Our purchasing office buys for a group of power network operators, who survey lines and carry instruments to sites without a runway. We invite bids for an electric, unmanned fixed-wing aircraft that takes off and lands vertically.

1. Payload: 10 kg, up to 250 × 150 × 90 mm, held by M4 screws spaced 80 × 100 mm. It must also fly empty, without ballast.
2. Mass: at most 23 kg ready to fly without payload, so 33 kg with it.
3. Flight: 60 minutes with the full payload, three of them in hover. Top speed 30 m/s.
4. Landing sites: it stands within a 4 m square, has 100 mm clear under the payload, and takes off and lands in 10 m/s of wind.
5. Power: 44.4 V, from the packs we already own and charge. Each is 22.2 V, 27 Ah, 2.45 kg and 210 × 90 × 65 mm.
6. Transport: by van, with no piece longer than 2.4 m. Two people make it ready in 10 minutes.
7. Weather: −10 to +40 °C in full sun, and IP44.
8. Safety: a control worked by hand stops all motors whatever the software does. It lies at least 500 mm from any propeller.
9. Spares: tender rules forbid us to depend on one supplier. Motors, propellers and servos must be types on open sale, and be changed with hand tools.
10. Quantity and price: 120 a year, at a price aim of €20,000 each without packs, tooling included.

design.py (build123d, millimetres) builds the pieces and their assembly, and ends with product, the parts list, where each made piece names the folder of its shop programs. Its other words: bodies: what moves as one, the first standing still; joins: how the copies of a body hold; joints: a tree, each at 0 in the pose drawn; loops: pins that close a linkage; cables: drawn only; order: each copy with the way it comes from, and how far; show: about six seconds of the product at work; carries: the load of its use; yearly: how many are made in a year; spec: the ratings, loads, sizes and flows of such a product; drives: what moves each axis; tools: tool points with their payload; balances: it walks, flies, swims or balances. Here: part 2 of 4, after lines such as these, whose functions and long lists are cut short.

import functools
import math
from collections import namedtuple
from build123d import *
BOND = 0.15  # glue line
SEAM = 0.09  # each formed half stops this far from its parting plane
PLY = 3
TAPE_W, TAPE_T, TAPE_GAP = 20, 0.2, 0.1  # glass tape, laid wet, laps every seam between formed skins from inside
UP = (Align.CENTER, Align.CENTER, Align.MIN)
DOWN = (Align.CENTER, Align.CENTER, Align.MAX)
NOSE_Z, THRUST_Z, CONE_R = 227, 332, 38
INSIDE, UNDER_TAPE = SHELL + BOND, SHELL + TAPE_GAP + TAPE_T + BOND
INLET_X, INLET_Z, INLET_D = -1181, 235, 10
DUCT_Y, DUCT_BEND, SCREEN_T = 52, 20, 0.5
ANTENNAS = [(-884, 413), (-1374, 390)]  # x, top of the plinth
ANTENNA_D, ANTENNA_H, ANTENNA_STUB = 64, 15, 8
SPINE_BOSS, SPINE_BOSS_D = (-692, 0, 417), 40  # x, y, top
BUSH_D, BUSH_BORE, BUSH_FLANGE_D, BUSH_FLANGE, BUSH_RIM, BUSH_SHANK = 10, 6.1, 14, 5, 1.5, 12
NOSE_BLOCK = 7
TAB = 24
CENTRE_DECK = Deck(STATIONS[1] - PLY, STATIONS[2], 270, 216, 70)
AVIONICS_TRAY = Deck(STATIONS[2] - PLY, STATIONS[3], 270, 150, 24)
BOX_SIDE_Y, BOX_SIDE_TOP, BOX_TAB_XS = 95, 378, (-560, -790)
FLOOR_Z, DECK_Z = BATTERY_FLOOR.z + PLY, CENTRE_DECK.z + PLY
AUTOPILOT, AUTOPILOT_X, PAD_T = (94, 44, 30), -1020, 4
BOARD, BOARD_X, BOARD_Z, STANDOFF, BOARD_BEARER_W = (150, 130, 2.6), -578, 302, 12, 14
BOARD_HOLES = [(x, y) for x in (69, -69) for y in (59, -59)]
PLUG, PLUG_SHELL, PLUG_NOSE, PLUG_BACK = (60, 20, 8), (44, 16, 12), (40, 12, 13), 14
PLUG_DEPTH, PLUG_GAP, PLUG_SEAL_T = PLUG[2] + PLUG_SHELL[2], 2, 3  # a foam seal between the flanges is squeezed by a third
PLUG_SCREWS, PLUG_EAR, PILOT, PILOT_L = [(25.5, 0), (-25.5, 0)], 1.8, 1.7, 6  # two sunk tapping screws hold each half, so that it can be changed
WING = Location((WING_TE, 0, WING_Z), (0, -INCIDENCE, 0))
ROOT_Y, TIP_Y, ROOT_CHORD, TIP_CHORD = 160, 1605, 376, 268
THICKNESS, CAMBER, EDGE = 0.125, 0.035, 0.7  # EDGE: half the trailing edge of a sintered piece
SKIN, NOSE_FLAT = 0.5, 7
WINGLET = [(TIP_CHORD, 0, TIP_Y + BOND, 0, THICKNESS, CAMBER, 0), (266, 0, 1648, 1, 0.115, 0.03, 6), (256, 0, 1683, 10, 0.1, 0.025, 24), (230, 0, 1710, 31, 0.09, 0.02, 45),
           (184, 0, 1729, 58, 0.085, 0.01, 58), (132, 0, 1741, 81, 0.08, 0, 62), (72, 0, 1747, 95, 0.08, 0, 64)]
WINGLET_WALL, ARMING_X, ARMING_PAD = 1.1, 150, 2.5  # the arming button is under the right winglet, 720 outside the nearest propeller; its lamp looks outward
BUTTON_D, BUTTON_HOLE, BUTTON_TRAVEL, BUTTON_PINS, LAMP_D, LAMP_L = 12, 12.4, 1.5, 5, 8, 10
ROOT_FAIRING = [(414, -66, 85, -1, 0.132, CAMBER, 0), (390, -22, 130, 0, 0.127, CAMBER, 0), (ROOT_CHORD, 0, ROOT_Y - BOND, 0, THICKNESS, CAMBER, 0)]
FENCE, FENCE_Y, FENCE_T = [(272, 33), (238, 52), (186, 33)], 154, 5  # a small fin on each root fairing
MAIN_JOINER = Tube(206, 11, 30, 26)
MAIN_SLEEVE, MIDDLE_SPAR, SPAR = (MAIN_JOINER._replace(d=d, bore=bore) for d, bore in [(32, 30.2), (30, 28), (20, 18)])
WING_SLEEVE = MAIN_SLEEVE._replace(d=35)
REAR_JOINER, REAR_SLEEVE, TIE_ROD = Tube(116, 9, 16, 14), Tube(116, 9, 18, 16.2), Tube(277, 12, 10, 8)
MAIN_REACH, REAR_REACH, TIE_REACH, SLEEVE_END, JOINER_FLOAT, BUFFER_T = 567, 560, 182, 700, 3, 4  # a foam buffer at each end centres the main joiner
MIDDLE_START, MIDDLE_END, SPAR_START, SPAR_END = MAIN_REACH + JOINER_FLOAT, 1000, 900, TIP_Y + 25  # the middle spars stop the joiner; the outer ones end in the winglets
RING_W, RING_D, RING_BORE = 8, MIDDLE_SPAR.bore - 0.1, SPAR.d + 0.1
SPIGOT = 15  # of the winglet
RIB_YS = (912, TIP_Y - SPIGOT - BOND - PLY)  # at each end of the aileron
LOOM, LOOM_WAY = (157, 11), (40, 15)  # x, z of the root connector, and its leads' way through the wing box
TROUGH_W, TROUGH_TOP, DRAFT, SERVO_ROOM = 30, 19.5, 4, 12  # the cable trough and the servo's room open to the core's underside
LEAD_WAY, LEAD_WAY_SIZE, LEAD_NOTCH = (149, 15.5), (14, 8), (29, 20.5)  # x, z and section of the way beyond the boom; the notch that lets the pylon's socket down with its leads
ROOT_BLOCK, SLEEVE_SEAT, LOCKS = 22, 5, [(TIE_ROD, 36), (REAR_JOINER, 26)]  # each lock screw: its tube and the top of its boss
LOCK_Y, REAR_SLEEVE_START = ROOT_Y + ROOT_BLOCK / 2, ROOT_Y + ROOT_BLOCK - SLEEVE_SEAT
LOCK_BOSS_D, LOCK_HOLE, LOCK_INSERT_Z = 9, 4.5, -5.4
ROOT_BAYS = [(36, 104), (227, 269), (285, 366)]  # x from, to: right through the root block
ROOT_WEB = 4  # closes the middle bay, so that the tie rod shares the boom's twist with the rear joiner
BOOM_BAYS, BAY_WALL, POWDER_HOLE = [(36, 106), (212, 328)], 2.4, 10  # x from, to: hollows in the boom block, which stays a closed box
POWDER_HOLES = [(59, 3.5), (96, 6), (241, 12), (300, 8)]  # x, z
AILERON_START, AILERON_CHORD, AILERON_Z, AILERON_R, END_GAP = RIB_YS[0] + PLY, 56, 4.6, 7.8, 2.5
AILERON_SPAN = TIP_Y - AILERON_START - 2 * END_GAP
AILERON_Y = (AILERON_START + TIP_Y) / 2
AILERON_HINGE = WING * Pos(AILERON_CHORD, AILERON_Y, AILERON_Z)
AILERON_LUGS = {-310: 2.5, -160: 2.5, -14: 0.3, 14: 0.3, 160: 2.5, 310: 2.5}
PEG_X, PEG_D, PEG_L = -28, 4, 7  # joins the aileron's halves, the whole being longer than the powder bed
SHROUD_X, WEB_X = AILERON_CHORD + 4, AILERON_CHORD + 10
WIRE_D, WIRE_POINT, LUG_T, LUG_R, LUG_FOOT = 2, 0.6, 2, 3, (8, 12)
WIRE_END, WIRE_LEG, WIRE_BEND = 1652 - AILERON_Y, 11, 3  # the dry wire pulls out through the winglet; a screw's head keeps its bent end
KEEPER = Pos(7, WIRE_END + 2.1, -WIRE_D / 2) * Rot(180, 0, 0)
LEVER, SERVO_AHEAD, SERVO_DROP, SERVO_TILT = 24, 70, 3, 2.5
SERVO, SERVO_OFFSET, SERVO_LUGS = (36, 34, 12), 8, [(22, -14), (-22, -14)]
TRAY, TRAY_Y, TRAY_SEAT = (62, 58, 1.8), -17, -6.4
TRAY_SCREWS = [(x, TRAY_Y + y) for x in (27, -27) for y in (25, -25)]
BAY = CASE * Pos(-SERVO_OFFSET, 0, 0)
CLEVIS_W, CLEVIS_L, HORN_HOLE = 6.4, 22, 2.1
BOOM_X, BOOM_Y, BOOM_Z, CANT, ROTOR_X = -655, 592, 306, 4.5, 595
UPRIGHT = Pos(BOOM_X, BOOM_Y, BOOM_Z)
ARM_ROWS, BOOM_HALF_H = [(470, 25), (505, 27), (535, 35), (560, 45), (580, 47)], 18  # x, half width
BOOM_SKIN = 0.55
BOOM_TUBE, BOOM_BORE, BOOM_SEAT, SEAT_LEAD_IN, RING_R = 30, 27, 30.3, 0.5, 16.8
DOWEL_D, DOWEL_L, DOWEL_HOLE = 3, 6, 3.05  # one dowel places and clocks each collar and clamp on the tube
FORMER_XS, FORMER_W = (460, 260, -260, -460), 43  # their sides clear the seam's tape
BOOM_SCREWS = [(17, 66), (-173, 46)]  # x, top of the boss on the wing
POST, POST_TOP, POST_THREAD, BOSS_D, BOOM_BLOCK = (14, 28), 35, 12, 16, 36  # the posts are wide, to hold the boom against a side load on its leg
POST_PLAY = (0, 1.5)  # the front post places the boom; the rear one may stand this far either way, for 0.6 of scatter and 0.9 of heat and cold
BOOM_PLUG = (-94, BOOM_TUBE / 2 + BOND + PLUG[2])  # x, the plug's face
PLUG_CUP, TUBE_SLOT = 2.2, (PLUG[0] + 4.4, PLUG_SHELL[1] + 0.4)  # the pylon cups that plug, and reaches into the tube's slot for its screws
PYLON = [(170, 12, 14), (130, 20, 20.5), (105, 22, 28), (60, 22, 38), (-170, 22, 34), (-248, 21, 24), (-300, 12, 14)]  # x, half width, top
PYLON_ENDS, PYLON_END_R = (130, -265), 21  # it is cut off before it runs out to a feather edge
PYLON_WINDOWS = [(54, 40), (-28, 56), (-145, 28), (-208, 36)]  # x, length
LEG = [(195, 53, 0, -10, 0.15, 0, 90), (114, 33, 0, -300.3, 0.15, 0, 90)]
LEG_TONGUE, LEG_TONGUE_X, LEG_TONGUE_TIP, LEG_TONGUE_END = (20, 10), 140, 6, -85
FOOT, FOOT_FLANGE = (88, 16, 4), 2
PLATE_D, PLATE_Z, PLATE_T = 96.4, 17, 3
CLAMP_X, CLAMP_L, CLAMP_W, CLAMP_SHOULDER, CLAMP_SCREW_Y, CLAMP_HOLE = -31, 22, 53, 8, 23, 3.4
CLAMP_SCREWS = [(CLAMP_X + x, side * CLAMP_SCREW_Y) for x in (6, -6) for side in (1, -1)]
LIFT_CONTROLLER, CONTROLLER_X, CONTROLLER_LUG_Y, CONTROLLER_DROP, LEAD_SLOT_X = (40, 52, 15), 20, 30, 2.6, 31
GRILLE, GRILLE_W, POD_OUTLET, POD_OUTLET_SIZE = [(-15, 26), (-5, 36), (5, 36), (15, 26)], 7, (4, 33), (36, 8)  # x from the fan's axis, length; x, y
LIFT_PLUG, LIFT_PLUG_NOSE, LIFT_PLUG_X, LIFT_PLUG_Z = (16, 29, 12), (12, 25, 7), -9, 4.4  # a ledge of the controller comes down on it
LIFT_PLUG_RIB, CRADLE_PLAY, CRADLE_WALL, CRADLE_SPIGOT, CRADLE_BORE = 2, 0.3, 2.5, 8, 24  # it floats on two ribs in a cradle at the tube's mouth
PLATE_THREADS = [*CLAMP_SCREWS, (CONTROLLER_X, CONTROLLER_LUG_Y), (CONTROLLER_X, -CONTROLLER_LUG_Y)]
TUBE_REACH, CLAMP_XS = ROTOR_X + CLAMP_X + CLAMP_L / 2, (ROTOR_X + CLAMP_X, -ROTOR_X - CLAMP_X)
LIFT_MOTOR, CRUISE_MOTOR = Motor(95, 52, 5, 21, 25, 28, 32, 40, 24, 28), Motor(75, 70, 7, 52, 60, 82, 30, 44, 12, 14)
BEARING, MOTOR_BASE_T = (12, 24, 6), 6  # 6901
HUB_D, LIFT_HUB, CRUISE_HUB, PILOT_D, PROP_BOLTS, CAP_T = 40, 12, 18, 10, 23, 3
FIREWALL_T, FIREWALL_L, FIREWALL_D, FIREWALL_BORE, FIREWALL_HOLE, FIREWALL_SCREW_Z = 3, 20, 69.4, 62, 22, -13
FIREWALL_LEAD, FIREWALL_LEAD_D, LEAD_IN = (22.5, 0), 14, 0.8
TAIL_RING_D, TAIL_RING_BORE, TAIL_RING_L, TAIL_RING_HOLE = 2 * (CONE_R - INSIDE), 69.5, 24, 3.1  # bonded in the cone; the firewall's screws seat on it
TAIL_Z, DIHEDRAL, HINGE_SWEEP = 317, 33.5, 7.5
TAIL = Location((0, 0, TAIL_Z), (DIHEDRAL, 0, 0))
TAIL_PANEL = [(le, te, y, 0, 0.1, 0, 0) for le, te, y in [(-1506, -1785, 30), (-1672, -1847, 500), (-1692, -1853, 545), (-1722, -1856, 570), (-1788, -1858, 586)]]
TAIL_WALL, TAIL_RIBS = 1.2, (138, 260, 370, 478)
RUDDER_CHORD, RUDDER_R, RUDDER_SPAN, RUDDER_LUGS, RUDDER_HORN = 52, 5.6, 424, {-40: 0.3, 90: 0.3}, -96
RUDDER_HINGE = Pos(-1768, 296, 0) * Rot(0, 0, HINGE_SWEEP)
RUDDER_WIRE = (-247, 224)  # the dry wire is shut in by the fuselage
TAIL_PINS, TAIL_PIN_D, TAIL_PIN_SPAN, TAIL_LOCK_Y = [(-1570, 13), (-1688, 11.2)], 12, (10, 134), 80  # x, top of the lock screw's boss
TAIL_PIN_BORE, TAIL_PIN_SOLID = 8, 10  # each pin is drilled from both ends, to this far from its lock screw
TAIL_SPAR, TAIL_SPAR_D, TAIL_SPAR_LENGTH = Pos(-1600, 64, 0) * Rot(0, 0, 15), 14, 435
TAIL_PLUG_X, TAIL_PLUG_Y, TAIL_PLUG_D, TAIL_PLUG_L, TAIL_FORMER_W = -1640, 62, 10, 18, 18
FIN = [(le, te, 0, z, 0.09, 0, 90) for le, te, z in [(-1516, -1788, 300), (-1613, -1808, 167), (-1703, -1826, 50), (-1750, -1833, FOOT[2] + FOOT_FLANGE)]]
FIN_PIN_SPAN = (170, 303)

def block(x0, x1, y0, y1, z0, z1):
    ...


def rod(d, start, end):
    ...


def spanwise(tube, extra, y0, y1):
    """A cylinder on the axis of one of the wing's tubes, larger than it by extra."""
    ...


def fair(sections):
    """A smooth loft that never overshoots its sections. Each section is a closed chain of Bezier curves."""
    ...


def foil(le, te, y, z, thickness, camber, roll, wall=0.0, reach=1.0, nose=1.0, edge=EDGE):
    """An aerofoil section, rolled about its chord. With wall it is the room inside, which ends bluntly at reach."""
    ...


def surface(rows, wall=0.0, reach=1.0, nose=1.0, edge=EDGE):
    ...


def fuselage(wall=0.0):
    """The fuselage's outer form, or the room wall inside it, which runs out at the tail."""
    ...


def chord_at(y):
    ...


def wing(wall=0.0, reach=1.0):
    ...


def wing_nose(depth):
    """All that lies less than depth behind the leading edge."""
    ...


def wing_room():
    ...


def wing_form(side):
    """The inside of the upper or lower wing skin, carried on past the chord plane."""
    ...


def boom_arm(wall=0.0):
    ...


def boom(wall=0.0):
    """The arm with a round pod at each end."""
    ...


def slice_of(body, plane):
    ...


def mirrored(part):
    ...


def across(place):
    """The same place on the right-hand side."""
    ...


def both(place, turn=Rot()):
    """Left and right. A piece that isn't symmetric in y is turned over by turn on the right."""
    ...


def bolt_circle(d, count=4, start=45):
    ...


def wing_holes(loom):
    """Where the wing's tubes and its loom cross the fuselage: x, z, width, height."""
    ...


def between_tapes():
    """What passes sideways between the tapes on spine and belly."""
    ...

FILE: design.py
def make_wing_box_side():
    with BuildPart() as side:
        with BuildSketch(Plane.XZ):
            with Locations(((CENTRE_DECK.front + CENTRE_DECK.rear) / 2, DECK_Z)):
                Rectangle(CENTRE_DECK.front - CENTRE_DECK.rear, BOX_SIDE_TOP - DECK_Z, align=(Align.CENTER, Align.MIN))
            with Locations(*[(x, DECK_Z) for x in BOX_TAB_XS]):
                Rectangle(TAB, 2 * PLY)
            for x, z, width, height in wing_holes(LOOM_WAY):
                with Locations((x, z)):
                    Circle(width / 2, mode=Mode.SUBTRACT) if width == height else SlotOverall(width, height, mode=Mode.SUBTRACT)
            for x, z, width, height in [(-570, 326, 84, 66), (-695, 302, 60, 30), (-790, 302, 100, 30)]:
                with Locations((x, z)):
                    RectangleRounded(width, height, 12, mode=Mode.SUBTRACT)
            with Locations(*[(BOARD_X + x, BOARD_Z + STANDOFF + PLY / 2) for x, _ in BOARD_HOLES[::2]]):
                Rectangle(BOARD_BEARER_W + BOND, PLY + BOND, mode=Mode.SUBTRACT)
        extrude(amount=PLY / 2, both=True)
    return side.part


FACING = Pos(0, 0, PLUG_GAP) * Rot(180, 0, 0)  # from a blade plug to its socket
ROOT_PLUG = Pos(LOOM[0], ROOT_Y, LOOM[1]) * Rot(90, 0, 0)


def obround(size, z0, z1, grow=0.0):
    with BuildPart() as prism:
        with BuildSketch(Plane.XY.offset(z0)):
            SlotOverall(size[0] + 2 * grow, size[1] + 2 * grow)
        extrude(amount=z1 - z0)
    return prism.part


def plug_pilots():
    return [rod(PILOT, (x, y, 0), (x, y, -PLUG[2] - PILOT_L)) for x, y in PLUG_SCREWS]


def plug_seat(ahead, behind):
    """The stepped room for either half of a blade connector, in its frame: the face is at z = 0, the body below."""
    return obround(PLUG, -PLUG[2], ahead, BOND) + obround(PLUG_SHELL, -behind, 0, BOND) + plug_pilots()


@functools.cache
def make_left_root_fairing():
    tubes, face, socket = (MAIN_SLEEVE, REAR_SLEEVE, TIE_ROD), ROOT_Y - 2.5, ROOT_PLUG * FACING
    with BuildPart() as room:
        add(surface(ROOT_FAIRING, 1.4, 0.85, 1.5))
        add(block(-100, 450, 0, face, -50, 80), mode=Mode.INTERSECT)
        add([*(spanwise(tube, 3.5, 80, ROOT_Y) for tube in tubes), socket * obround(PLUG, -PLUG[2] - PILOT_L - 1, PLUG_GAP, 1.8)], mode=Mode.SUBTRACT)
    with BuildPart() as fence:
        with BuildSketch(Plane.XZ.offset(-FENCE_Y)) as outline:
            Polygon(*FENCE, align=None)
            fillet(outline.vertices().sort_by(Axis.Y)[-1], 12)
        extrude(amount=FENCE_T / 2, both=True)
    with BuildPart() as fairing:
        add([surface(ROOT_FAIRING), fence.part])
        add(room.part, mode=Mode.SUBTRACT)
        add([*(spanwise(tube, 2 * BOND, 80, ROOT_Y) for tube in tubes), socket * plug_seat(PLUG_GAP + 1, PLUG_DEPTH + 1)], mode=Mode.SUBTRACT)
        add(WING.inverse() * fuselage(-BOND), mode=Mode.SUBTRACT)
    return fairing.part


def make_right_root_fairing():
    return mirrored(make_left_root_fairing())


def plinth(x, top):
    with BuildPart() as foot:
        with Locations((x, 0, top)):
            Cone(27, 22, 14, align=DOWN)
            Cylinder(ANTENNA_STUB / 2 + BOND, 14, align=DOWN, mode=Mode.SUBTRACT)
        add(fuselage(-BOND), mode=Mode.SUBTRACT)
    return foot.part


def make_front_plinth():
    return plinth(*ANTENNAS[0])


def make_rear_plinth():
    return plinth(*ANTENNAS[1])


def make_spine_boss():
    with BuildPart() as boss:
        with Locations(SPINE_BOSS):
            Cone(SPINE_BOSS_D / 2 + 2, SPINE_BOSS_D / 2 - 2, 8, align=DOWN)
        fillet(boss.edges().sort_by(Axis.Z)[-1], 2)
        add(fuselage(-BOND), mode=Mode.SUBTRACT)
    return boss.part


@functools.cache
def make_left_duct():
    with BuildPart() as duct:  # leads air from the side inlet up through the avionics tray
        with BuildLine(Plane.YZ.offset(INLET_X)):
            FilletPolyline((DUCT_Y, AVIONICS_TRAY.z), (DUCT_Y, INLET_Z), (130, INLET_Z), radius=DUCT_BEND)
        with BuildSketch(Plane((INLET_X, DUCT_Y, AVIONICS_TRAY.z))):
            Circle(8)
            Circle(6, mode=Mode.SUBTRACT)
        sweep()
        add(fuselage(INSIDE), mode=Mode.INTERSECT)
    return duct.part


def make_right_duct():
    return mirrored(make_left_duct())


def tail_former(x, rear):
    """A ring with a socket for each tail pin. The rear one also holds the fin's spar and the servo plugs"""
    seats = [(place, side * (TAIL_PLUG_Y - TAIL_PLUG_L), side * 90) for place, side in zip(both(TAIL), (1, -1)) if rear]
    slab = block(x - TAIL_FORMER_W / 2, x + TAIL_FORMER_W / 2, -100, 100, 200, 400)
    with BuildPart() as former:
        add(slab)
        add(fuselage(INSIDE + 3), mode=Mode.SUBTRACT)
        add([place * rod(16.5, (x, side * 4, 0), (x, side * 90, 0)) for place, side in zip(both(TAIL), (1, -1))])
        add(rod(16, (x, 0, 200), (x, 0, TAIL_Z)) if rear else block(x - 6, x + 6, -1.5, 1.5, 200, TAIL_Z))
        add(rod(21, (x - 8.7, 0, TAIL_Z), (x + 8.7, 0, TAIL_Z)))
        for place, inner, outer in seats:
            add([place * rod(TAIL_PLUG_D + 4, (TAIL_PLUG_X, inner, 0), (TAIL_PLUG_X, outer, 0)), place * block(x, TAIL_PLUG_X, 0.9 * inner, outer, -1.5, 1.5)])
            add(place * rod(TAIL_PLUG_D + BOND, (TAIL_PLUG_X, 0.8 * inner, 0), (TAIL_PLUG_X, outer, 0)), mode=Mode.SUBTRACT)
        add(fuselage(INSIDE), mode=Mode.INTERSECT)
        add(between_tapes(), mode=Mode.INTERSECT)
        for place, side in zip(both(TAIL), (1, -1)):
            add(place * rod(TAIL_PIN_D + BOND, (x, side * TAIL_PIN_SPAN[0], 0), (x, side * 90, 0)), mode=Mode.SUBTRACT)
        if rear:
            add(rod(TAIL_PIN_D + BOND, (x, 0, 200), (x, 0, FIN_PIN_SPAN[1])), mode=Mode.SUBTRACT)
    return former.part


def make_front_tail_former():
    return tail_former(TAIL_PINS[0][0], False)


def make_rear_tail_former():
    return tail_former(TAIL_PINS[1][0], True)


def foot_flange(x, z):
    with BuildPart() as flange:
        with BuildSketch(Plane((x, 0, z))):
            SlotOverall(*FOOT[:2])
        extrude(amount=-FOOT_FLANGE)
    return flange.part


FIN_FOOT, LEG_FOOT = ((row[0] + row[1]) / 2 for row in (FIN[-1], LEG[-1]))


def make_ventral_fin():
    x = TAIL_PINS[1][0]
    with BuildPart() as room:
        add(surface(FIN, 1.2, 0.7, 2))
        add([fuselage(-2.2), block(-1500, -1900, -20, 20, 0, 12), rod(16, (x, 0, FIN_PIN_SPAN[0] - 2), (x, 0, 300)), block(x - 1, x + 1, -20, 20, 162, 300)], mode=Mode.SUBTRACT)
    with BuildPart() as fin:
        add(surface(FIN))
        add([room.part, fuselage(-BOND)], mode=Mode.SUBTRACT)
        add(foot_flange(FIN_FOOT, FIN[-1][3]))
        add(rod(TAIL_PIN_D + BOND, (x, 0, FIN_PIN_SPAN[0]), (x, 0, 300)), mode=Mode.SUBTRACT)
        add([rod(9, (at, 0, 240), (at, 0, 300)) for at in (-1610, -1645, -1720)], mode=Mode.SUBTRACT)  # powder holes
    return fin.part


def make_firewall():
    with BuildPart() as wall:
        Cylinder(CONE_R, FIREWALL_T, align=DOWN)
        Cylinder(FIREWALL_D / 2, FIREWALL_L, align=DOWN)
        chamfer(wall.edges().group_by(Axis.Z)[0], LEAD_IN)
        with Locations((0, 0, -FIREWALL_T)):
            Cylinder(FIREWALL_BORE / 2, FIREWALL_L, align=DOWN, mode=Mode.SUBTRACT)
        Hole(FIREWALL_HOLE / 2)
        with Locations(*bolt_circle(CRUISE_MOTOR.bolts)):  # the motor's four M4
            Cylinder(2.25, FIREWALL_T, align=DOWN, mode=Mode.SUBTRACT)
        with Locations(FIREWALL_LEAD):
            Cylinder(FIREWALL_LEAD_D / 2, FIREWALL_T, align=DOWN, mode=Mode.SUBTRACT)
        add([rod(3, (0, 0, FIREWALL_SCREW_Z), (x, y, FIREWALL_SCREW_Z)) for x, y in bolt_circle(2 * CONE_R)], mode=Mode.SUBTRACT)
    return wall.part


def make_tail_ring():
    with BuildPart() as band:
        Cylinder(TAIL_RING_D / 2, TAIL_RING_L, align=DOWN)
        Hole(TAIL_RING_BORE / 2, TAIL_RING_L)
        chamfer(band.edges().group_by(Axis.Z)[0].sort_by(SortBy.RADIUS)[-1], LEAD_IN)
        add([rod(TAIL_RING_HOLE, (0, 0, FIREWALL_SCREW_Z + FIREWALL_T), (x, y, FIREWALL_SCREW_Z + FIREWALL_T)) for x, y in bolt_circle(2 * CONE_R)], mode=Mode.SUBTRACT)
    return band.part


def make_nose_block():
    with BuildPart() as nose:  # backs the skin and seats the probe's bush
        add(fuselage(INSIDE) & block(0, -NOSE_BLOCK, -50, 50, NOSE_Z - 50, NOSE_Z + 50))
        extrude(nose.faces().sort_by(Axis.X)[0], 2)
        add(rod(BUSH_D + BOND, (0, 0, NOSE_Z), (-BUSH_SHANK, 0, NOSE_Z)), mode=Mode.SUBTRACT)
    return nose.part


def make_probe_bush():
    with BuildPart() as bush:
        with BuildSketch(Plane.XZ):
            r, flange, shank = BUSH_BORE / 2, BUSH_FLANGE_D / 2, BUSH_D / 2
            Polygon((r, -BUSH_SHANK), (shank - 0.5, -BUSH_SHANK), (shank, 0.5 - BUSH_SHANK), (shank, 0), (flange, 0), (flange, BUSH_RIM), (r + 1, BUSH_FLANGE), (r, BUSH_FLANGE), align=None)
        revolve(axis=Axis.Z)
    return bush.part


def tube(d, bore, y0, y1, cross=(), cross_d=LOCK_HOLE, lead_in=0):
    """A tube along y, with cross holes along z."""
    with BuildPart() as length:
        with BuildSketch(Plane.XZ.offset(-y0)):
            Circle(d / 2)
            if bore:
                Circle(bore / 2, mode=Mode.SUBTRACT)
        extrude(amount=y0 - y1)
        if lead_in:
            chamfer(length.edges().filter_by(GeomType.CIRCLE).group_by(SortBy.RADIUS)[-1], lead_in)
        for y in cross:
            with Locations((0, y, 0)):
                Cylinder(cross_d / 2, d + 2, mode=Mode.SUBTRACT)
    return length.part


def make_tie_rod():
    return tube(*TIE_ROD[2:], -TIE_REACH, TIE_REACH, (LOCK_Y, -LOCK_Y))


def make_tail_pin():
    with BuildPart() as pin:
        add(tube(TAIL_PIN_D, 0, *TAIL_PIN_SPAN, [TAIL_LOCK_Y], 3))
        for end, side in zip(TAIL_PIN_SPAN, (-1, 1)):
            add(rod(TAIL_PIN_BORE, (0, end, 0), (0, TAIL_LOCK_Y + side * TAIL_PIN_SOLID, 0)), mode=Mode.SUBTRACT)
    return pin.part


def make_foot_pad():
    with BuildPart() as pad:
        with BuildSketch():
            SlotOverall(*FOOT[:2])
        extrude(amount=FOOT[2])
    return pad.part


def make_autopilot_pad():
    with BuildPart() as pad:
        with BuildSketch():
            RectangleRounded(AUTOPILOT[0] - 4, AUTOPILOT[1] - 4, 4)
        extrude(amount=PAD_T)
    return pad.part


def make_connector_seal():
    with BuildPart() as seal:
        add(obround(PLUG, 0, PLUG_SEAL_T, -0.3))
        add(obround(PLUG_NOSE, 0, PLUG_SEAL_T, 0.3), mode=Mode.SUBTRACT)
    return seal.part


def make_joiner_buffer():
    with BuildPart() as buffer:
        Cylinder(MAIN_JOINER.d / 2 - 0.5, BUFFER_T, align=DOWN)
    return buffer.part


def make_power_board():
    with BuildPart() as board:
        with BuildSketch():
            RectangleRounded(*BOARD[:2], 4)
            with Locations(*BOARD_HOLES):
                Circle(1.6, mode=Mode.SUBTRACT)
        extrude(amount=BOARD[2])
    return board.part


# ---------------------------------------------------------------- wing

def in_wing(place):
    return WING.inverse() * place


BOOM_BOSSES = [in_wing(UPRIGHT * Pos(x, 0, top)) for x, top in BOOM_SCREWS]
BOOM_POSTS = [in_wing(UPRIGHT * Pos(x, 0, POST_TOP)) for x, _ in BOOM_SCREWS]
PYLON_PLUG = UPRIGHT * Pos(BOOM_PLUG[0], 0, BOOM_PLUG[1])
BOOM_SOCKET = PYLON_PLUG * FACING
AILERON_BAY = in_wing(AILERON_HINGE * BAY)
SERVO_FRAME_Y = AILERON_BAY.position.Y + TRAY_Y

def skin_openings(side):
    """What is routed out of the left wing's upper or lower skin, seen from above."""
    with BuildSketch() as openings:
        with Locations((SHROUD_X, AILERON_START)):
            RectangleRounded(SHROUD_X + 20, TIP_Y - AILERON_START + 20, 3, align=(Align.MAX, Align.MIN))
        if side > 0:
            with Locations(*[(tube.x, LOCK_Y) for tube, _ in LOCKS]):
                Circle(LOCK_BOSS_D / 2 + 0.5)
            with Locations(*[(place.position.X, BOOM_Y) for place in BOOM_BOSSES]):
                Circle(BOSS_D / 2 + 0.7)
        else:
            for place, play in zip(BOOM_POSTS, POST_PLAY):
                with Locations((place.position.X, BOOM_Y)):
                    RectangleRounded(POST[0] + 6 + 2 * play, POST[1] + 4, 3)
            with Locations((in_wing(BOOM_SOCKET).position.X, BOOM_Y)):
                SlotOverall(PLUG[0] + 3, PLUG[1] + 3)
                RectangleRounded(*LEAD_NOTCH, 3, align=(Align.CENTER, Align.MAX))
            with Locations((AILERON_BAY.position.X, SERVO_FRAME_Y)):
                RectangleRounded(TRAY[0] + 1, TRAY[1] + 1, 4)
    return openings.faces()


@functools.cache
def wing_skin(side):
    with BuildPart() as skin:
        add(wing())
        add(block(-10, 400, 0, 1700, side * SEAM, side * 60), mode=Mode.INTERSECT)
        add(wing_form(side), mode=Mode.SUBTRACT)
        add([Solid.extrude(face, (0, 0, side * 60)) for face in skin_openings(side)], mode=Mode.SUBTRACT)
    return skin.part


def make_left_upper_wing_skin():
    return wing_skin(1)


def make_right_upper_wing_skin():
    return mirrored(wing_skin(1))


def make_left_lower_wing_skin():
    return wing_skin(-1)


def make_right_lower_wing_skin():
    return mirrored(wing_skin(-1))


def lead_way(y0, y1):
    return Pos(LEAD_WAY[0], 0, LEAD_WAY[1]) * Rot(-90, 0, 0) * obround(LEAD_WAY_SIZE, y0, y1)


def trough(x, width, y0, y1):
    """What a drafted rib of the core's lid keeps open."""
    with BuildPart() as bar:
        with BuildSketch(Plane.XZ.offset(-y0)) as section:
            with Locations((x, TROUGH_TOP)):
                Trapezoid(width + 2 * 35 * math.tan(math.radians(DRAFT)), 35, 90 - DRAFT, align=(Align.CENTER, Align.MAX))
            fillet(section.vertices().group_by(Axis.Y)[-1], 2)
        extrude(amount=y0 - y1)
    return bar.part


def servo_room():
    """What a drafted boss of that lid keeps open, in the frame of the servo's tray."""
    with BuildPart() as boss:
        with BuildSketch(Plane((0, TRAY_Y, SERVO_ROOM), (1, 0, 0), (0, 0, -1))):
            Rectangle(TRAY[0] + 3, TRAY[1] + 3)
        extrude(amount=30, taper=-DRAFT)
    return boss.part


def rib(y, spar):
    """The rib whose inner face is at y, centred on its own y = 0"""
    window = spar.x + spar.d / 2 + 6
    with BuildPart() as plate:
        extrude(Pos(0, -y - PLY / 2, 0) * slice_of(wing_room(), Plane.XZ.offset(-y - PLY)), PLY, dir=(0, -1, 0))
        add(lead_way(-PLY, PLY), mode=Mode.SUBTRACT)
        if y > AILERON_START:
            add(block(-10, WEB_X + PLY, -5, 5, -30, 50), mode=Mode.SUBTRACT)
        with BuildSketch(Plane.XZ):
            with Locations((spar.x, spar.z)):
                Circle((spar.d + BOND) / 2)
            with Locations((window, 6)):
                SlotOverall(chord_at(y) - 22 - window, 15, align=(Align.MIN, Align.CENTER))
        extrude(amount=PLY, both=True, mode=Mode.SUBTRACT)
    return plate.part


def make_aileron_rib():
    return rib(RIB_YS[0], MIDDLE_SPAR)


def make_outer_rib():
    return rib(RIB_YS[1], SPAR)


def make_rear_web():
    """Closes the wing ahead of the aileron and carries its hinges; centred on its own x = 0"""
    with BuildPart() as web:
        extrude(Pos(-WEB_X - PLY / 2, 0, 0) * slice_of(wing_room(), Plane.YZ.offset(WEB_X)), PLY, dir=(1, 0, 0))
        add(block(-5, 5, AILERON_START, RIB_YS[1] + PLY, -30, 50), mode=Mode.INTERSECT)
        with Locations(*[(0, AILERON_Y + y, AILERON_Z) for y in AILERON_LUGS]):
            Box(2 * PLY, LUG_T + BOND, 2 * LUG_R + BOND, mode=Mode.SUBTRACT)
    return web.part


def make_hinge_lug():
    shoulder, (long, high) = WEB_X + PLY - AILERON_CHORD, LUG_FOOT
    with BuildPart() as lug:
        with BuildSketch(Plane.XZ):
            Circle(LUG_R)
            side = [(0, LUG_R), (shoulder, LUG_R), (shoulder, high / 2), (shoulder + long, high / 2)]
            Polygon(*[(x, -z) for x, z in side], *side[::-1], align=None)
            Circle(WIRE_D / 2 + 0.1, mode=Mode.SUBTRACT)
        extrude(amount=LUG_T / 2, both=True)
    return lug.part


@functools.cache
def make_left_nose_tape():
    with BuildPart() as tape:
        add(wing(SKIN + TAPE_GAP, 0.9) & wing_nose(NOSE_FLAT - 1))
        add(block(0, 400, ROOT_Y, RIB_YS[1] + PLY, -40, 40), mode=Mode.INTERSECT)
        add(wing(SKIN + TAPE_GAP + TAPE_T, 0.9), mode=Mode.SUBTRACT)
    return tape.part


@functools.cache
def make_left_wing_core():
    """Rigid foam, poured while the wing lies open and upside down in a cradle that holds its section and twist; tape shuts the blocks' and ribs' openings.
    It rises against a waxed lid of the lower skin's form, whose drafted ribs and boss keep the cable trough and the servo's room open. The lid lifts straight off,
    voids are seen and filled, and the lower skin is bonded on. The skins would wrinkle on it at 0.62 to 0.94 % strain; at 37 kg they see 0.27 % at 3.8 g,
    and 0.55 % at 1.5 times that in the sun"""
    walls = [(BOOM_Y - BOOM_BLOCK / 2, BOOM_BLOCK), (RIB_YS[0], PLY)]
    tubes = [(WING_SLEEVE, ROOT_Y, SLEEVE_END + BOND), (REAR_SLEEVE, ROOT_Y, BOOM_Y), (MIDDLE_SPAR, BOOM_Y, MIDDLE_END + BOND), (SPAR, SPAR_START, TIP_Y)]
    with BuildPart() as core:
        add(wing_room() & block(0, 400, ROOT_Y + ROOT_BLOCK + BOND, RIB_YS[1] - BOND, -40, 50))
        add([block(0, 400, y - BOND, y + width + BOND, -40, 50) for y, width in walls], mode=Mode.SUBTRACT)
        add(wing(SKIN + TAPE_GAP + TAPE_T + 0.05, 0.9) & wing_nose(NOSE_FLAT) & block(0, 400, ROOT_Y, RIB_YS[1] + PLY, -40, 40))
        add([spanwise(of, BOND, y0, y1) for of, y0, y1 in tubes], mode=Mode.SUBTRACT)
        add([trough(LOOM[0], TROUGH_W, ROOT_Y, BOOM_Y), trough(LEAD_WAY[0], LEAD_WAY_SIZE[0], BOOM_Y, SERVO_FRAME_Y), AILERON_BAY * servo_room()], mode=Mode.SUBTRACT)
        add(block(0, WEB_X + PLY + BOND, RIB_YS[0], TIP_Y, -40, 50), mode=Mode.SUBTRACT)
        with Locations(*[(WEB_X + PLY + LUG_FOOT[0] / 2, AILERON_Y + y, AILERON_Z) for y in AILERON_LUGS]):
            Box(LUG_FOOT[0] + BOND, LUG_T + BOND, LUG_FOOT[1] + BOND, mode=Mode.SUBTRACT)
    return core.part


def make_right_wing_core():
    with BuildPart() as core:  # its trough runs on to the tip, for the arming leads
        add(make_left_wing_core())
        add(trough(LEAD_WAY[0], LEAD_WAY_SIZE[0], SERVO_FRAME_Y, TIP_Y), mode=Mode.SUBTRACT)
    return mirrored(core.part)


def wing_prism(form, y, width):
    """A slab of one of the wing's forms about y, with the section of its outer face all through."""
    return Solid.extrude(slice_of(form, Plane.XZ.offset(-y - width / 2)), (0, -width, 0))


def rib_room(y, width, rim):
    """What lies inside the rim of a wide rib about y."""
    return wing_prism(wing(SKIN + BOND + rim, 0.76), y, width)


def make_root_block():
    """Serves either wing, being the same from both faces"""
    inner, outer = ROOT_Y, ROOT_Y + ROOT_BLOCK
    with BuildPart() as root:
        add(wing_prism(wing_room(), LOCK_Y, ROOT_BLOCK))
        add([rib_room(LOCK_Y, ROOT_BLOCK, 1.4) & block(x0, x1, inner, outer, -30, 60) for x0, x1 in ROOT_BAYS], mode=Mode.SUBTRACT)
        add(rib_room(LOCK_Y, ROOT_BLOCK, 1) & block(*ROOT_BAYS[1], LOCK_Y - ROOT_WEB / 2, LOCK_Y + ROOT_WEB / 2, -30, 60))
        add([spanwise(WING_SLEEVE, BOND, inner, outer), spanwise(TIE_ROD, 0.3, inner, outer), spanwise(REAR_JOINER, 0.3, inner, outer)], mode=Mode.SUBTRACT)
        add([spanwise(REAR_SLEEVE, BOND, inner, inner + SLEEVE_SEAT), spanwise(REAR_SLEEVE, BOND, outer - SLEEVE_SEAT, outer)], mode=Mode.SUBTRACT)
        add([face * plug_seat(1, PLUG_DEPTH) for face in (ROOT_PLUG, ROOT_PLUG * Pos(0, 0, -ROOT_BLOCK) * Rot(180, 0, 0))], mode=Mode.SUBTRACT)
        for tube, top in LOCKS:
            with Locations((tube.x, LOCK_Y, top)):
                Cylinder(LOCK_BOSS_D / 2, 6, align=DOWN)
                Cylinder(2.2, 60, align=DOWN, mode=Mode.SUBTRACT)
            with Locations((tube.x, LOCK_Y, LOCK_INSERT_Z + 6)):
                Cylinder(2.5, 20, align=DOWN, mode=Mode.SUBTRACT)  # M4 insert
            with Locations((tube.x, LOCK_Y, LOCK_INSERT_Z)):
                Cylinder(3.5, 20, align=DOWN, mode=Mode.SUBTRACT)
    return root.part


@functools.cache
def make_left_boom_block():
    """Its socket comes out downward, with the leads in a slot toward the root"""
    inner, outer, socket = BOOM_Y - BOOM_BLOCK / 2, BOOM_Y + BOOM_BLOCK / 2, in_wing(BOOM_SOCKET)
    posts = [(boss, post, POST[0] + 0.5 + 2 * play, 5.4 + 2 * play) for boss, post, play in zip(BOOM_BOSSES, BOOM_POSTS, POST_PLAY)]
    with BuildPart() as room:
        add([rib_room(BOOM_Y, BOOM_BLOCK, 1.8) & block(x0, x1, inner + BAY_WALL, outer - BAY_WALL, -30, 60) for x0, x1 in BOOM_BAYS])
        add([spanwise(WING_SLEEVE, 5, inner, outer), spanwise(REAR_SLEEVE, 5, inner, outer)], mode=Mode.SUBTRACT)
        for _, post, long, _ in posts:
            with Locations(post):
                Box(long + 5, BOOM_BLOCK, 80, mode=Mode.SUBTRACT)  # a solid wall from skin to skin holds each post and its screw
    with BuildPart() as saddle:
        add(wing_prism(wing_room(), BOOM_Y, BOOM_BLOCK))
        add([room.part, *(rod(POWDER_HOLE if z > 4 else POWDER_HOLE / 2, (x, inner, z), (x, outer, z)) for x, z in POWDER_HOLES)], mode=Mode.SUBTRACT)
        add([socket * plug_seat(10, PLUG_DEPTH + 4), lead_way(BOOM_Y, outer)], mode=Mode.SUBTRACT)
        add(socket * block(-LEAD_NOTCH[0] / 2, LEAD_NOTCH[0] / 2, 0, BOOM_BLOCK, -PLUG_DEPTH - 4, 10), mode=Mode.SUBTRACT)
        add([spanwise(WING_SLEEVE, BOND, inner, outer), spanwise(REAR_SLEEVE, BOND, inner, outer)], mode=Mode.SUBTRACT)
        for boss, post, long, slot in posts:
            with Locations(boss):
                Cylinder(BOSS_D / 2, 7, align=DOWN)
            with BuildSketch(Plane(boss)):
                SlotOverall(slot, 5.4) if slot > 5.4 else Circle(2.7)
            extrude(amount=-60, mode=Mode.SUBTRACT)
            with BuildSketch(Plane(post * Rot(180, 0, 0))) as pocket:
                Rectangle(long, POST[1] + 0.5)
            extrude(amount=20, mode=Mode.SUBTRACT)
            extrude(post * Pos(0, 0, -9) * post.inverse() * pocket.sketch, 6, taper=-20, mode=Mode.SUBTRACT)  # lead-in
    return saddle.part


def make_right_boom_block():
    return mirrored(make_left_boom_block())


def make_spar_ring():
    with BuildPart() as ring:  # two centre the outer spar in the middle one, a third backs the joiner's buffer
        Cylinder(RING_D / 2, RING_W, align=UP)
        chamfer(ring.edges().filter_by(GeomType.CIRCLE), 0.5)
        Hole(RING_BORE / 2, 2 * RING_W)
    return ring.part


@functools.cache
def make_left_winglet():
    mouth, spigot = (TIP_CHORD, 0, TIP_Y - SPIGOT - 2, *WINGLET[0][3:]), [(TIP_CHORD, 0, y, *WINGLET[0][3:]) for y in (TIP_Y - SPIGOT, TIP_Y + 1)]
    with BuildPart() as room:
        add(fair([foil(*row, wall, 0.82, nose) for row, wall, nose in [(mouth, 2, 1), (WINGLET[0], 2, 1), *((row, WINGLET_WALL, 3) for row in WINGLET[1:6])]]))
        add([block(-10, WEB_X + 6, 1500, TIP_Y + 2, -30, 50), block(-10, 300, 1500, 1800, 76, 120)], mode=Mode.SUBTRACT)
        add([block(AILERON_CHORD - 2.5, AILERON_CHORD + 2.5, 1500, 1668, -30, 50), block(AILERON_CHORD - 4, WEB_X + 6, 1645, 1668, -30, 50)], mode=Mode.SUBTRACT)  # round the hinge wire
        add([spanwise(SPAR, 4, 1500, SPAR_END + 2), block(SPAR.x - 5, SPAR.x + 5, 1500, SPAR_END + 2, -30, 50)], mode=Mode.SUBTRACT)
    with BuildPart() as winglet:
        add(surface(WINGLET))
        add(surface(spigot, SKIN + BOND, 0.9, edge=SKIN) & block(WEB_X, 400, 1500, 1700, -30, 50))
        add([room.part, spanwise(SPAR, 2 * BOND, 1500, SPAR_END + 0.5)], mode=Mode.SUBTRACT)
        with Locations(in_wing(AILERON_HINGE)):  # the hinge wire's way, the recess for its bent end, and the pilot for its keeper
            add([rod(WIRE_D + 0.3, (0, 0, 0), (0, WIRE_END, 0)), block(-2, WIRE_BEND + 1, WIRE_END - WIRE_BEND - 1, WIRE_END, -20, WIRE_D / 2),
                 block(-2, WIRE_LEG + 2, WIRE_END - WIRE_D / 2 - 0.2, WIRE_END + 50, -20, WIRE_D / 2), KEEPER * rod(PILOT, (0, 0, 0), (0, 0, -7.2))], mode=Mode.SUBTRACT)
    return winglet.part


def winglet_place(row):
    """On the left winglet's outer face, at one of its rows, with z pointing out of the skin."""
    _, _, y, z, _, _, roll = WINGLET[row]
    out = Vector(0, 0, -1).rotate(Axis.X, roll)
    at, normal = max(surface(WINGLET).find_intersection_points(Axis((ARMING_X, y, z), out)), key=lambda hit: hit[0].dot(out))
    return Plane(at, Vector(1, 0, 0) - normal * normal.X, normal).location


BUTTON, LAMP = (WING * across(winglet_place(row)) for row in (1, 3))


def make_right_winglet():
    with BuildPart() as winglet:
        add(mirrored(make_left_winglet()))
        for place, hole in [(BUTTON, BUTTON_HOLE), (LAMP, LAMP_D + 2 * BOND)]:  # a flat pad for each
            with Locations(in_wing(place)):
                Cylinder(hole / 2 + 3, ARMING_PAD, align=DOWN)
                Cylinder(hole / 2, 2 * ARMING_PAD, mode=Mode.SUBTRACT)
    return winglet.part


# ---------------------------------------------------------------- control surfaces and their linkages

def control_surface(span, chord, radius, drop, lugs, horn):
    """A hollow flap about its hinge line y, with a solid rib at each end, each hinge and the horn, and an open way for the powder."""
    def outline(wall):
        end = 1 - 2.6 * wall / radius if wall else 1
        tip = [(-chord * end, -drop * end + side * (radius + (EDGE - radius) * end - wall)) for side in (1, -1)]
        with BuildSketch(Plane.XZ) as section:
            Circle(radius - wall)
            Polygon((0, radius - wall), *tip, (0, wall - radius), align=None)
        return section.sketch

    outer, inner = outline(0), outline(0.9)
    ribs = [(-span / 2, 6), (span / 2, 6), (horn, 10), *((y, 8.4 + 2 * play) for y, play in lugs.items())]
    with BuildPart() as room:
        extrude(inner, span / 2, both=True)
        add([block(-chord, 10, y - w / 2, y + w / 2, -20, 20) for y, w in ribs], mode=Mode.SUBTRACT)
    with BuildPart() as flap:
        extrude(outer, span / 2, both=True)
        add(room.part, mode=Mode.SUBTRACT)
        add([block(-LUG_R - 1.5, 10, y - LUG_T / 2 - play, y + LUG_T / 2 + play, -20, 20) for y, play in lugs.items()], mode=Mode.SUBTRACT)
        add(block(-20.1, -3.9, horn - LUG_T / 2 - 0.1, horn + LUG_T / 2 + 0.1, -20, 20), mode=Mode.SUBTRACT)
        add(rod(WIRE_D + 0.3, (0, -span, 0), (0, span, 0)), mode=Mode.SUBTRACT)
        add([rod(5.5, (-11, y - w / 2 - 1, -drop / 5), (-11, y + w / 2 + 1, -drop / 5)) for y, w in ribs if y != horn], mode=Mode.SUBTRACT)
    return flap.part


def aileron_half(side):
    """The halves meet at the horn. The left one has the peg, the right one its hole."""
    z = AILERON_Z * PEG_X / AILERON_CHORD
    with BuildPart() as half:
        add(control_surface(AILERON_SPAN, AILERON_CHORD, AILERON_R, AILERON_Z, AILERON_LUGS, 0))
        add(block(-70, 20, side * BOND / 2, side * AILERON_SPAN, -20, 20), mode=Mode.INTERSECT)
        if side > 0:
            add(rod(PEG_D, (PEG_X, 1, z), (PEG_X, -PEG_L, z)))
        else:
            add(rod(PEG_D + 2 * BOND, (PEG_X, 1, z), (PEG_X, -PEG_L - 2, z)), mode=Mode.SUBTRACT)
    return half.part


def make_aileron_left_half():
    return aileron_half(1)


def make_aileron_right_half():
    return aileron_half(-1)


def make_ruddervator():
    return control_surface(RUDDER_SPAN, RUDDER_CHORD, RUDDER_R, 0, RUDDER_LUGS, RUDDER_HORN)


def make_aileron_hinge_wire():
    with BuildPart() as wire:
        with BuildLine():
            FilletPolyline((0, -AILERON_SPAN / 2), (0, WIRE_END), (WIRE_LEG, WIRE_END), radius=WIRE_BEND)
        with BuildSketch(Plane.XZ.offset(AILERON_SPAN / 2)):
            Circle(WIRE_D / 2)
        sweep()
        chamfer([wire.edges().sort_by(Axis.Y)[0], wire.edges().sort_by(Axis.X)[-1]], WIRE_POINT)
    return wire.part


def make_ruddervator_hinge_wire():
    return tube(WIRE_D, 0, 0, RUDDER_WIRE[1] - RUDDER_WIRE[0], lead_in=WIRE_POINT)


def make_horn():
    with BuildPart() as horn:
        with BuildSketch(Plane.XZ):
            Polygon((-4, 3), (-20, 3), (-20, -8), (-2.5, -LEVER - 2.4), (3.2, 1.4 - LEVER), (-4, -8), align=None)
            with Locations((0, -LEVER)):
                Circle(3.5)
                Circle(HORN_HOLE / 2, mode=Mode.SUBTRACT)
        extrude(amount=LUG_T / 2, both=True)
    return horn.part


def servo_seat(grow=0.0, top=2):
    """The solid that carries a servo's tray, in the tray's frame."""
    x, y = (size / 2 + 2 + grow for size in TRAY[:2])
    return block(-x, x, TRAY_Y - y, TRAY_Y + y, -14, top)


def servo_pocket():
    """What is cut out of that seat: the tray's recess, the servo's room and four pilot holes."""
    with BuildPart() as pocket:
        with BuildSketch(Plane((0, TRAY_Y, TRAY_SEAT))):
            RectangleRounded(TRAY[0] + 0.6, TRAY[1] + 0.6, 4)
        extrude(amount=-10)
        with BuildSketch(Plane((0, TRAY_Y, TRAY_SEAT))):
            Rectangle(TRAY[0] - 6, TRAY[1] - 16)
            Rectangle(TRAY[0] - 16, TRAY[1] - 5)
        extrude(amount=13.2)
        with Locations(*[(x, y, TRAY_SEAT) for x, y in TRAY_SCREWS]):
            Cylinder(0.85, 6.5, align=UP)
    return pocket.part


def make_servo_frame():
    """Serves either wing; it is bonded to the lower skin, and goes with it into the core's room"""
    with BuildPart() as frame:
        add(AILERON_BAY * servo_seat())
        add(wing_prism(wing_room(), SERVO_FRAME_Y, TRAY[1] + 6), mode=Mode.INTERSECT)
        add(AILERON_BAY * servo_pocket(), mode=Mode.SUBTRACT)
    return frame.part


def make_servo_tray():
    with BuildPart() as tray:
        with BuildSketch(Plane.XY.offset(TRAY_SEAT)):
            with Locations((0, TRAY_Y)):
                RectangleRounded(*TRAY[:2], 3.7)
            SlotOverall(38, 5, mode=Mode.SUBTRACT)
            with Locations(*TRAY_SCREWS):
                Circle(1.2, mode=Mode.SUBTRACT)
        extrude(amount=-TRAY[2])
        with Locations(*[(x, y, -1) for x, y in SERVO_LUGS]):
            Cylinder(3, -1 - TRAY_SEAT, align=DOWN)
            Cylinder(0.85, 5.8, align=DOWN, mode=Mode.SUBTRACT)
    return tray.part


# ---------------------------------------------------------------- tail

RUDDER_SERVO = RUDDER_HINGE * Pos(0, RUDDER_HORN, 0)


@functools.cache
def make_left_tail_panel():
    body, half = TAIL.inverse(), RUDDER_SPAN / 2 + 1
    with BuildPart() as room:
        add(surface(TAIL_PANEL, TAIL_WALL, 0.72, 2.2))
        add([body * fuselage(-2.4), RUDDER_HINGE * block(-100, RUDDER_R + 2.4, -300, 320, -20, 20), block(-1500, -1900, 566, 600, -20, 20)], mode=Mode.SUBTRACT)
        add([block(-1500, -1900, y, y + (4 if y == TAIL_RIBS[0] else 1.6), -20, 20) for y in TAIL_RIBS], mode=Mode.SUBTRACT)
        add([TAIL_SPAR * rod(TAIL_SPAR_D + 3.6, (0, -20, 0), (0, 82, 0)), TAIL_SPAR * block(-1, 1, -20, 78, -20, 20)], mode=Mode.SUBTRACT)
        for x, _ in TAIL_PINS:
            add([rod(16, (x, 20, 0), (x, TAIL_RIBS[0] + 1, 0)), block(x - 1, x + 1, 20, TAIL_RIBS[0] + 1, -20, 20), rod(9, (x, TAIL_LOCK_Y, -20), (x, TAIL_LOCK_Y, 20))], mode=Mode.SUBTRACT)
        add([rod(14, (TAIL_PLUG_X, 20, 0), (TAIL_PLUG_X, TAIL_PLUG_Y + 14, 0)), RUDDER_SERVO * BAY * servo_seat()], mode=Mode.SUBTRACT)
    with BuildPart() as panel:
        add(surface(TAIL_PANEL))
        add([room.part, body * fuselage(-0.4)], mode=Mode.SUBTRACT)
        with Locations(RUDDER_HINGE):
            add([block(-100, 4, -half, half, -20, 20), rod(2 * RUDDER_R + 1.2, (0, -half, 0), (0, half, 0))], mode=Mode.SUBTRACT)
            for y in RUDDER_LUGS:
                add([rod(2 * LUG_R, (0, y - LUG_T / 2, 0), (0, y + LUG_T / 2, 0)), block(0, RUDDER_R + 1.5, y - LUG_T / 2, y + LUG_T / 2, 0.3 - LUG_R, LUG_R - 0.3)])
            add(rod(WIRE_D + 0.3, (0, -300, 0), (0, RUDDER_WIRE[1], 0)), mode=Mode.SUBTRACT)
            add(rod(7, (0, -300, 0), (0, RUDDER_WIRE[0] + 8, 0)), mode=Mode.SUBTRACT)  # room for pliers at the wire's end
        add(RUDDER_SERVO * BAY * servo_pocket(), mode=Mode.SUBTRACT)
        add(TAIL_SPAR * rod(TAIL_SPAR_D + BOND, (0, -40, 0), (0, TAIL_SPAR_LENGTH, 0)), mode=Mode.SUBTRACT)
        add(rod(TAIL_PLUG_D + 0.4, (TAIL_PLUG_X, 20, 0), (TAIL_PLUG_X, TAIL_PLUG_Y + 16, 0)), mode=Mode.SUBTRACT)
        add([rod(9, (x, y - 20, 0), (x, y + 6, 0)) for x, y in zip((-1655, -1690, -1718, -1745), TAIL_RIBS)], mode=Mode.SUBTRACT)  # ways for the lead and the powder
        add([rod(7, (x, y0, 0), (x, y0 + 45, 0)) for x, y0 in ((-1545, 30), (-1585, 25), (-1712, 20))], mode=Mode.SUBTRACT)
        for x, top in TAIL_PINS:
            add(rod(TAIL_PIN_D + 0.3, (x, 20, 0), (x, TAIL_PIN_SPAN[1] + 1, 0)), mode=Mode.SUBTRACT)
            with Locations((x, TAIL_LOCK_Y, top)):
                Cylinder(3.6, 3, align=DOWN)
                Cylinder(3.6, 3, align=UP, mode=Mode.SUBTRACT)
                Cylinder(1.7, 20.6, align=DOWN, mode=Mode.SUBTRACT)
    return panel.part


def make_right_tail_panel():
    return mirrored(make_left_tail_panel())


# ---------------------------------------------------------------- boom

def boom_openings(side):
    """What is routed out of the boom's upper or lower skin, seen from above."""
    with BuildSketch() as openings:
        if side > 0:
            with Locations((ROTOR_X, 0), (-ROTOR_X, 0)):
                Circle(PLATE_D / 2 + 0.5)
            with Locations(*[(x, 0) for x, _ in BOOM_SCREWS]):
                RectangleRounded(POST[0] + 5, POST[1] + 6, 3)
            with Locations((BOOM_PLUG[0], 0)):
                SlotOverall(PLUG[0] + 2 * PLUG_CUP + 3, PLUG[1] + 2 * PLUG_CUP + 5)
        else:
            with Locations((LEG_TONGUE_X, 0)):
                RectangleRounded(LEG_TONGUE[0] + 4, LEG_TONGUE[1] + 4, 3.5)
            with Locations(*[(end * (ROTOR_X + CLAMP_X), side * CLAMP_SCREW_Y) for end in (1, -1) for side in (1, -1)]):
                SlotOverall(20, 8)  # reach the motor plate's screws, and let water out
            for x, long in GRILLE:  # the controller's fan draws its air here
                with Locations(*[(end * (ROTOR_X + CONTROLLER_X + x), 0) for end in (1, -1)]):
                    SlotOverall(long, GRILLE_W, rotation=90)
            with Locations(*[(end * (ROTOR_X + POD_OUTLET[0]), side * POD_OUTLET[1]) for end in (1, -1) for side in (1, -1)]):
                SlotOverall(*POD_OUTLET_SIZE)  # and the air leaves here, and through the motor plate
    return openings.faces()


def boom_skin(side):
    with BuildPart() as skin:
        add(boom())
        add(block(-700, 700, -70, 70, side * SEAM, side * 30), mode=Mode.INTERSECT)
        add(boom(BOOM_SKIN), mode=Mode.SUBTRACT)
        add([Solid.extrude(face, (0, 0, side * 30)) for face in boom_openings(side)], mode=Mode.SUBTRACT)
    return skin.part


def make_upper_boom_skin():
    return boom_skin(1)


def make_lower_boom_skin():
    return boom_skin(-1)


def make_boom_tape():
    with BuildPart() as tape:  # runs right round the seam
        add(boom(BOOM_SKIN + TAPE_GAP) & block(-700, 700, -70, 70, -TAPE_W / 2, TAPE_W / 2))
        add(boom(BOOM_SKIN + TAPE_GAP + TAPE_T), mode=Mode.SUBTRACT)
    return tape.part


def make_boom_former():
    with BuildPart() as former:
        extrude(slice_of(boom_arm(BOOM_SKIN + BOND), Plane.YZ), PLY / 2, both=True)
        Box(PLY, FORMER_W, 2 * BOOM_HALF_H, mode=Mode.INTERSECT)
        add(rod(BOOM_TUBE + BOND, (-PLY, 0, 0), (PLY, 0, 0)), mode=Mode.SUBTRACT)
    return former.part


def tube_seat(length, cant):
    """What is cut out of a collar: its bore with a lead-in at each end, and the dowel's hole, turned so that the collar leans by cant."""
    r, x = BOOM_SEAT / 2, length / 2
    with BuildPart() as seat:
        with BuildSketch():
            Polygon((-x, 0), (x, 0), (x, r + SEAT_LEAD_IN), (x - SEAT_LEAD_IN, r), (SEAT_LEAD_IN - x, r), (-x, r + SEAT_LEAD_IN), align=None)
        revolve(axis=Axis.X)
        add(Rot(cant, 0, 0) * rod(DOWEL_HOLE, (0, 0, 0), (0, RING_R + 2, 0)))
    return seat.part


def make_boom_collar():
    """Bonded on the boom tube; its post stands in the wing and takes a thumb screw"""
    with BuildPart() as collar:
        with BuildSketch(Plane.YZ) as outline:
            Circle(RING_R)
            Rectangle(POST[1], POST_TOP, align=(Align.CENTER, Align.MIN))
            fillet(outline.vertices().filter_by(lambda v: 5 < v.Y < RING_R), 3.2)
            chamfer(outline.vertices().group_by(Axis.Y)[-1], 1)
        extrude(amount=POST[0] / 2, both=True)
        add(tube_seat(POST[0], 0), mode=Mode.SUBTRACT)
        with Locations((0, 0, POST_TOP)):
            CounterBoreHole(2.5, 2.75, POST_TOP - BOOM_SEAT / 2 - POST_THREAD, POST_TOP)  # M5
    return collar.part


def make_motor_clamp():
    """Bonded on the end of the boom tube; the motor plate is screwed to its ears from below"""
    with BuildPart() as clamp:
        with BuildSketch(Plane.YZ) as outline:
            Circle(RING_R)
            side = [(RING_R, 0), (RING_R, CLAMP_SHOULDER), (CLAMP_W / 2, CLAMP_SHOULDER), (CLAMP_W / 2, PLATE_Z)]
            Polygon(*side, *[(-y, z) for y, z in side[::-1]], align=None)
            fillet(outline.vertices().filter_by(lambda v: math.dist((abs(v.X), v.Y), side[1]) < 0.1), 3.2)
        extrude(amount=CLAMP_L / 2, both=True)
        add(tube_seat(CLAMP_L, CANT), mode=Mode.SUBTRACT)
        with Locations(*[(x - CLAMP_X, y, PLATE_Z) for x, y in CLAMP_SCREWS]):
            Hole(CLAMP_HOLE / 2, PLATE_Z)
    return clamp.part


def make_leg_collar():
    """Bonded on the boom tube; the leg is bonded on its tongue"""
    long, wide = LEG_TONGUE
    with BuildPart() as collar:
        with BuildSketch(Plane.YZ) as outline:
            Circle(RING_R)
            side = [(wide / 2, 0), (wide / 2, -24), (LEG_TONGUE_TIP / 2, LEG_TONGUE_END)]
            Polygon(*side[::-1], *[(-y, z) for y, z in side], align=None)
            fillet(outline.vertices().filter_by(lambda v: -RING_R < v.Y < -10), 3.2)
            chamfer(outline.vertices().group_by(Axis.Y)[0], 1)
        extrude(amount=long / 2, both=True)
        add(tube_seat(long, CANT), mode=Mode.SUBTRACT)
    return collar.part


def make_motor_plate():
    with BuildPart() as plate:
        with BuildSketch():
            Circle(PLATE_D / 2)
            Circle(9, mode=Mode.SUBTRACT)
            with Locations(*bolt_circle(LIFT_MOTOR.bolts)):  # the motor's four M4
                Circle(2.25, mode=Mode.SUBTRACT)
            with Locations(*PLATE_THREADS):
                Circle(1.5, mode=Mode.SUBTRACT)  # M3
            with Locations((LEAD_SLOT_X, 0)):
                SlotOverall(26, 10, rotation=90, mode=Mode.SUBTRACT)
            with Locations((-6, 36), (-6, -36)):
                SlotOverall(28, 11, mode=Mode.SUBTRACT)  # cooling air
        extrude(amount=PLATE_T)
    return plate.part

def make_plug_cradle():
    """Bonded in the mouth of the boom tube. The lift plug slides into its grooves, and the drive, screwed down over it, shuts it in"""
    long, wide, high = LIFT_PLUG
    mouth, floor, back = TUBE_REACH - ROTOR_X + BOND, LIFT_PLUG_Z - high, LIFT_PLUG_X - long / 2 - CRADLE_PLAY
    groove = wide / 2 + LIFT_PLUG_RIB + CRADLE_PLAY
    with BuildPart() as cradle:
        add([rod(BOOM_BORE - BOND, (mouth - CRADLE_SPIGOT, 0, 0), (mouth, 0, 0)), rod(BOOM_TUBE, (mouth, 0, 0), (back, 0, 0))])
        add(rod(CRADLE_BORE, (mouth - CRADLE_SPIGOT, 0, 0), (back, 0, 0)), mode=Mode.SUBTRACT)
        chamfer(cradle.edges().group_by(Axis.X)[0].sort_by(SortBy.RADIUS)[-1], 0.5)
        add(block(mouth, back + long, -groove - CRADLE_WALL, groove + CRADLE_WALL, floor - CRADLE_WALL - 1, floor + LIFT_PLUG_RIB + CRADLE_WALL))
        add([block(back, 0, -groove, groove, floor, floor + LIFT_PLUG_RIB + CRADLE_PLAY), block(back, 0, LIFT_PLUG_RIB - groove, groove - LIFT_PLUG_RIB, floor, 0),
             rod(CRADLE_BORE, (mouth, 0, 0), (back, 0, 0)) & block(mouth, back, -groove, groove, floor, 0)], mode=Mode.SUBTRACT)
    return cradle.part


def make_propeller_cap():
    with BuildPart() as cap:
        Cylinder(LIFT_MOTOR.seat_d / 2 + 1, CAP_T, align=UP)
        with Locations(*bolt_circle(PROP_BOLTS)):
            Hole(1.7)
        Hole(4)
    return cap.part


@functools.cache
def make_left_pylon():
    """A hump that rises out of the boom and meets the wing's underside."""
    def section(x, half, top):
        shoulder = [(0, top), (0.8 * half, top), (half, top - 0.2 * (top - 4)), (half, 4)]
        return [[(x, y, z) for y, z in curve] for curve in (shoulder, [(half, 4), (-half, 4)], [(-y, z) for y, z in shoulder[::-1]])]

    with BuildPart() as pylon:
        add(fair([section(*row) for row in PYLON]))
        with BuildSketch():
            with Locations((sum(PYLON_ENDS) / 2, 0)):
                RectangleRounded(PYLON_ENDS[0] - PYLON_ENDS[1], 2 * PYLON_END_R + 4, PYLON_END_R)
        extrude(amount=40, mode=Mode.INTERSECT)
        add([Rot(-CANT, 0, 0) * boom_arm(-BOND), UPRIGHT.inverse() * WING * wing(-0.4)], mode=Mode.SUBTRACT)
        with Locations((BOOM_PLUG[0], 0, BOOM_PLUG[1])):  # the cup for the plug
            add(obround(PLUG, -PLUG[2] - 3, -3, PLUG_CUP) - rod(BOOM_TUBE + 2 * BOND, (-PLUG[0], 0, -BOOM_PLUG[1]), (PLUG[0], 0, -BOOM_PLUG[1])))
            add(obround(TUBE_SLOT, -PLUG[2] - PILOT_L, -PLUG[2] + 1, -0.3))
            add(plug_seat(5, PLUG_DEPTH), mode=Mode.SUBTRACT)
        with BuildSketch():
            for (x, _), play in zip(BOOM_SCREWS, POST_PLAY):
                with Locations((x, 0)):
                    Rectangle(POST[0] + 2 * (BOND + play), POST[1] + 2 * BOND)
            for x, long in PYLON_WINDOWS:
                with Locations((x, 0)):
                    RectangleRounded(long, POST[1], 6)
        extrude(amount=40, mode=Mode.SUBTRACT)
    return pylon.part


def make_right_pylon():
    return mirrored(make_left_pylon())


def make_leg():
    x, (long, wide), foot = LEG_TONGUE_X, LEG_TONGUE, LEG[-1][3]
    with BuildPart() as room:
        add(surface(LEG, 1.8, 0.7, 1.2))
        add([block(0, 250, -20, 20, -22, 0), block(0, 250, -20, 20, foot + 3, foot - 1), block(x - long / 2 - 3, x + long / 2 + 3, -20, 20, 0, LEG_TONGUE_END - 3)], mode=Mode.SUBTRACT)
        add(Pos(x, 0, LEG_TONGUE_END) * Rot(0, 15, 0) * block(-0.8, 0.8, -20, 20, 0, -185), mode=Mode.SUBTRACT)  # web
    with BuildPart() as leg:
        add(surface(LEG))
        add([room.part, boom_arm(-BOND)], mode=Mode.SUBTRACT)
        with BuildSketch(Plane.YZ.offset(x)):  # socket for the collar's tongue
            side = [(wide / 2 + 2 * BOND, 0), (wide / 2 + BOND, -24), (LEG_TONGUE_TIP / 2 + BOND, LEG_TONGUE_END - 0.5)]
            Polygon(*side[::-1], *[(-y, z) for y, z in side], align=None)
        extrude(amount=long / 2 + BOND, both=True, mode=Mode.SUBTRACT)
        add(foot_flange(LEG_FOOT, foot))
        add([rod(7, (at, 0, -10), (at, 0, -30)) for at in (x + 29, x - 32)], mode=Mode.SUBTRACT)  # powder holes
    return leg.part


# ---------------------------------------------------------------- bought parts

def motor_base(motor):
    bore, outside, width = BEARING
    with BuildPart() as base:
        Cylinder(motor.base / 2, MOTOR_BASE_T, align=UP)
        Cylinder(outside / 2 + 3, motor.high - 0.5, align=UP)
        Cylinder(outside / 2 - 1.5, motor.high, align=UP, mode=Mode.SUBTRACT)
        Cylinder(outside / 2, 2 + width, align=UP, mode=Mode.SUBTRACT)
        with Locations((0, 0, motor.high - 0.5 - width)):
            Cylinder(outside / 2, width, align=UP, mode=Mode.SUBTRACT)
        with Locations(*bolt_circle(motor.bolts)):
            Cylinder(2, MOTOR_BASE_T, align=UP, mode=Mode.SUBTRACT)
        if motor is CRUISE_MOTOR:
            with Locations(FIREWALL_LEAD):  # its leads leave through the base
                Cylinder(FIREWALL_LEAD_D / 2 - 1, MOTOR_BASE_T, align=UP, mode=Mode.SUBTRACT)
    return base.part


def motor_stator(motor):
    tips, hub = motor.d / 2 - 5.5, BEARING[1] / 2 + 3
    with BuildPart() as stator:
        with BuildSketch(Plane.XY.offset(MOTOR_BASE_T + 2)):
            Circle(tips)
            Circle(hub, mode=Mode.SUBTRACT)
            with PolarLocations(tips - 5, motor.slots):
                Rectangle(12, 1.6, mode=Mode.SUBTRACT)
        extrude(amount=motor.high - MOTOR_BASE_T - 4)
    return stator.part


def motor_magnets(motor):
    with BuildPart() as ring:
        with BuildSketch(Plane.XY.offset(motor.low)):
            Circle(motor.d / 2)
            Circle(motor.d / 2 - 5, mode=Mode.SUBTRACT)
            with PolarLocations(motor.d / 2 - 5, motor.poles):
                Rectangle(5, 1.5, mode=Mode.SUBTRACT)
        extrude(amount=motor.high - motor.low)
    return ring.part
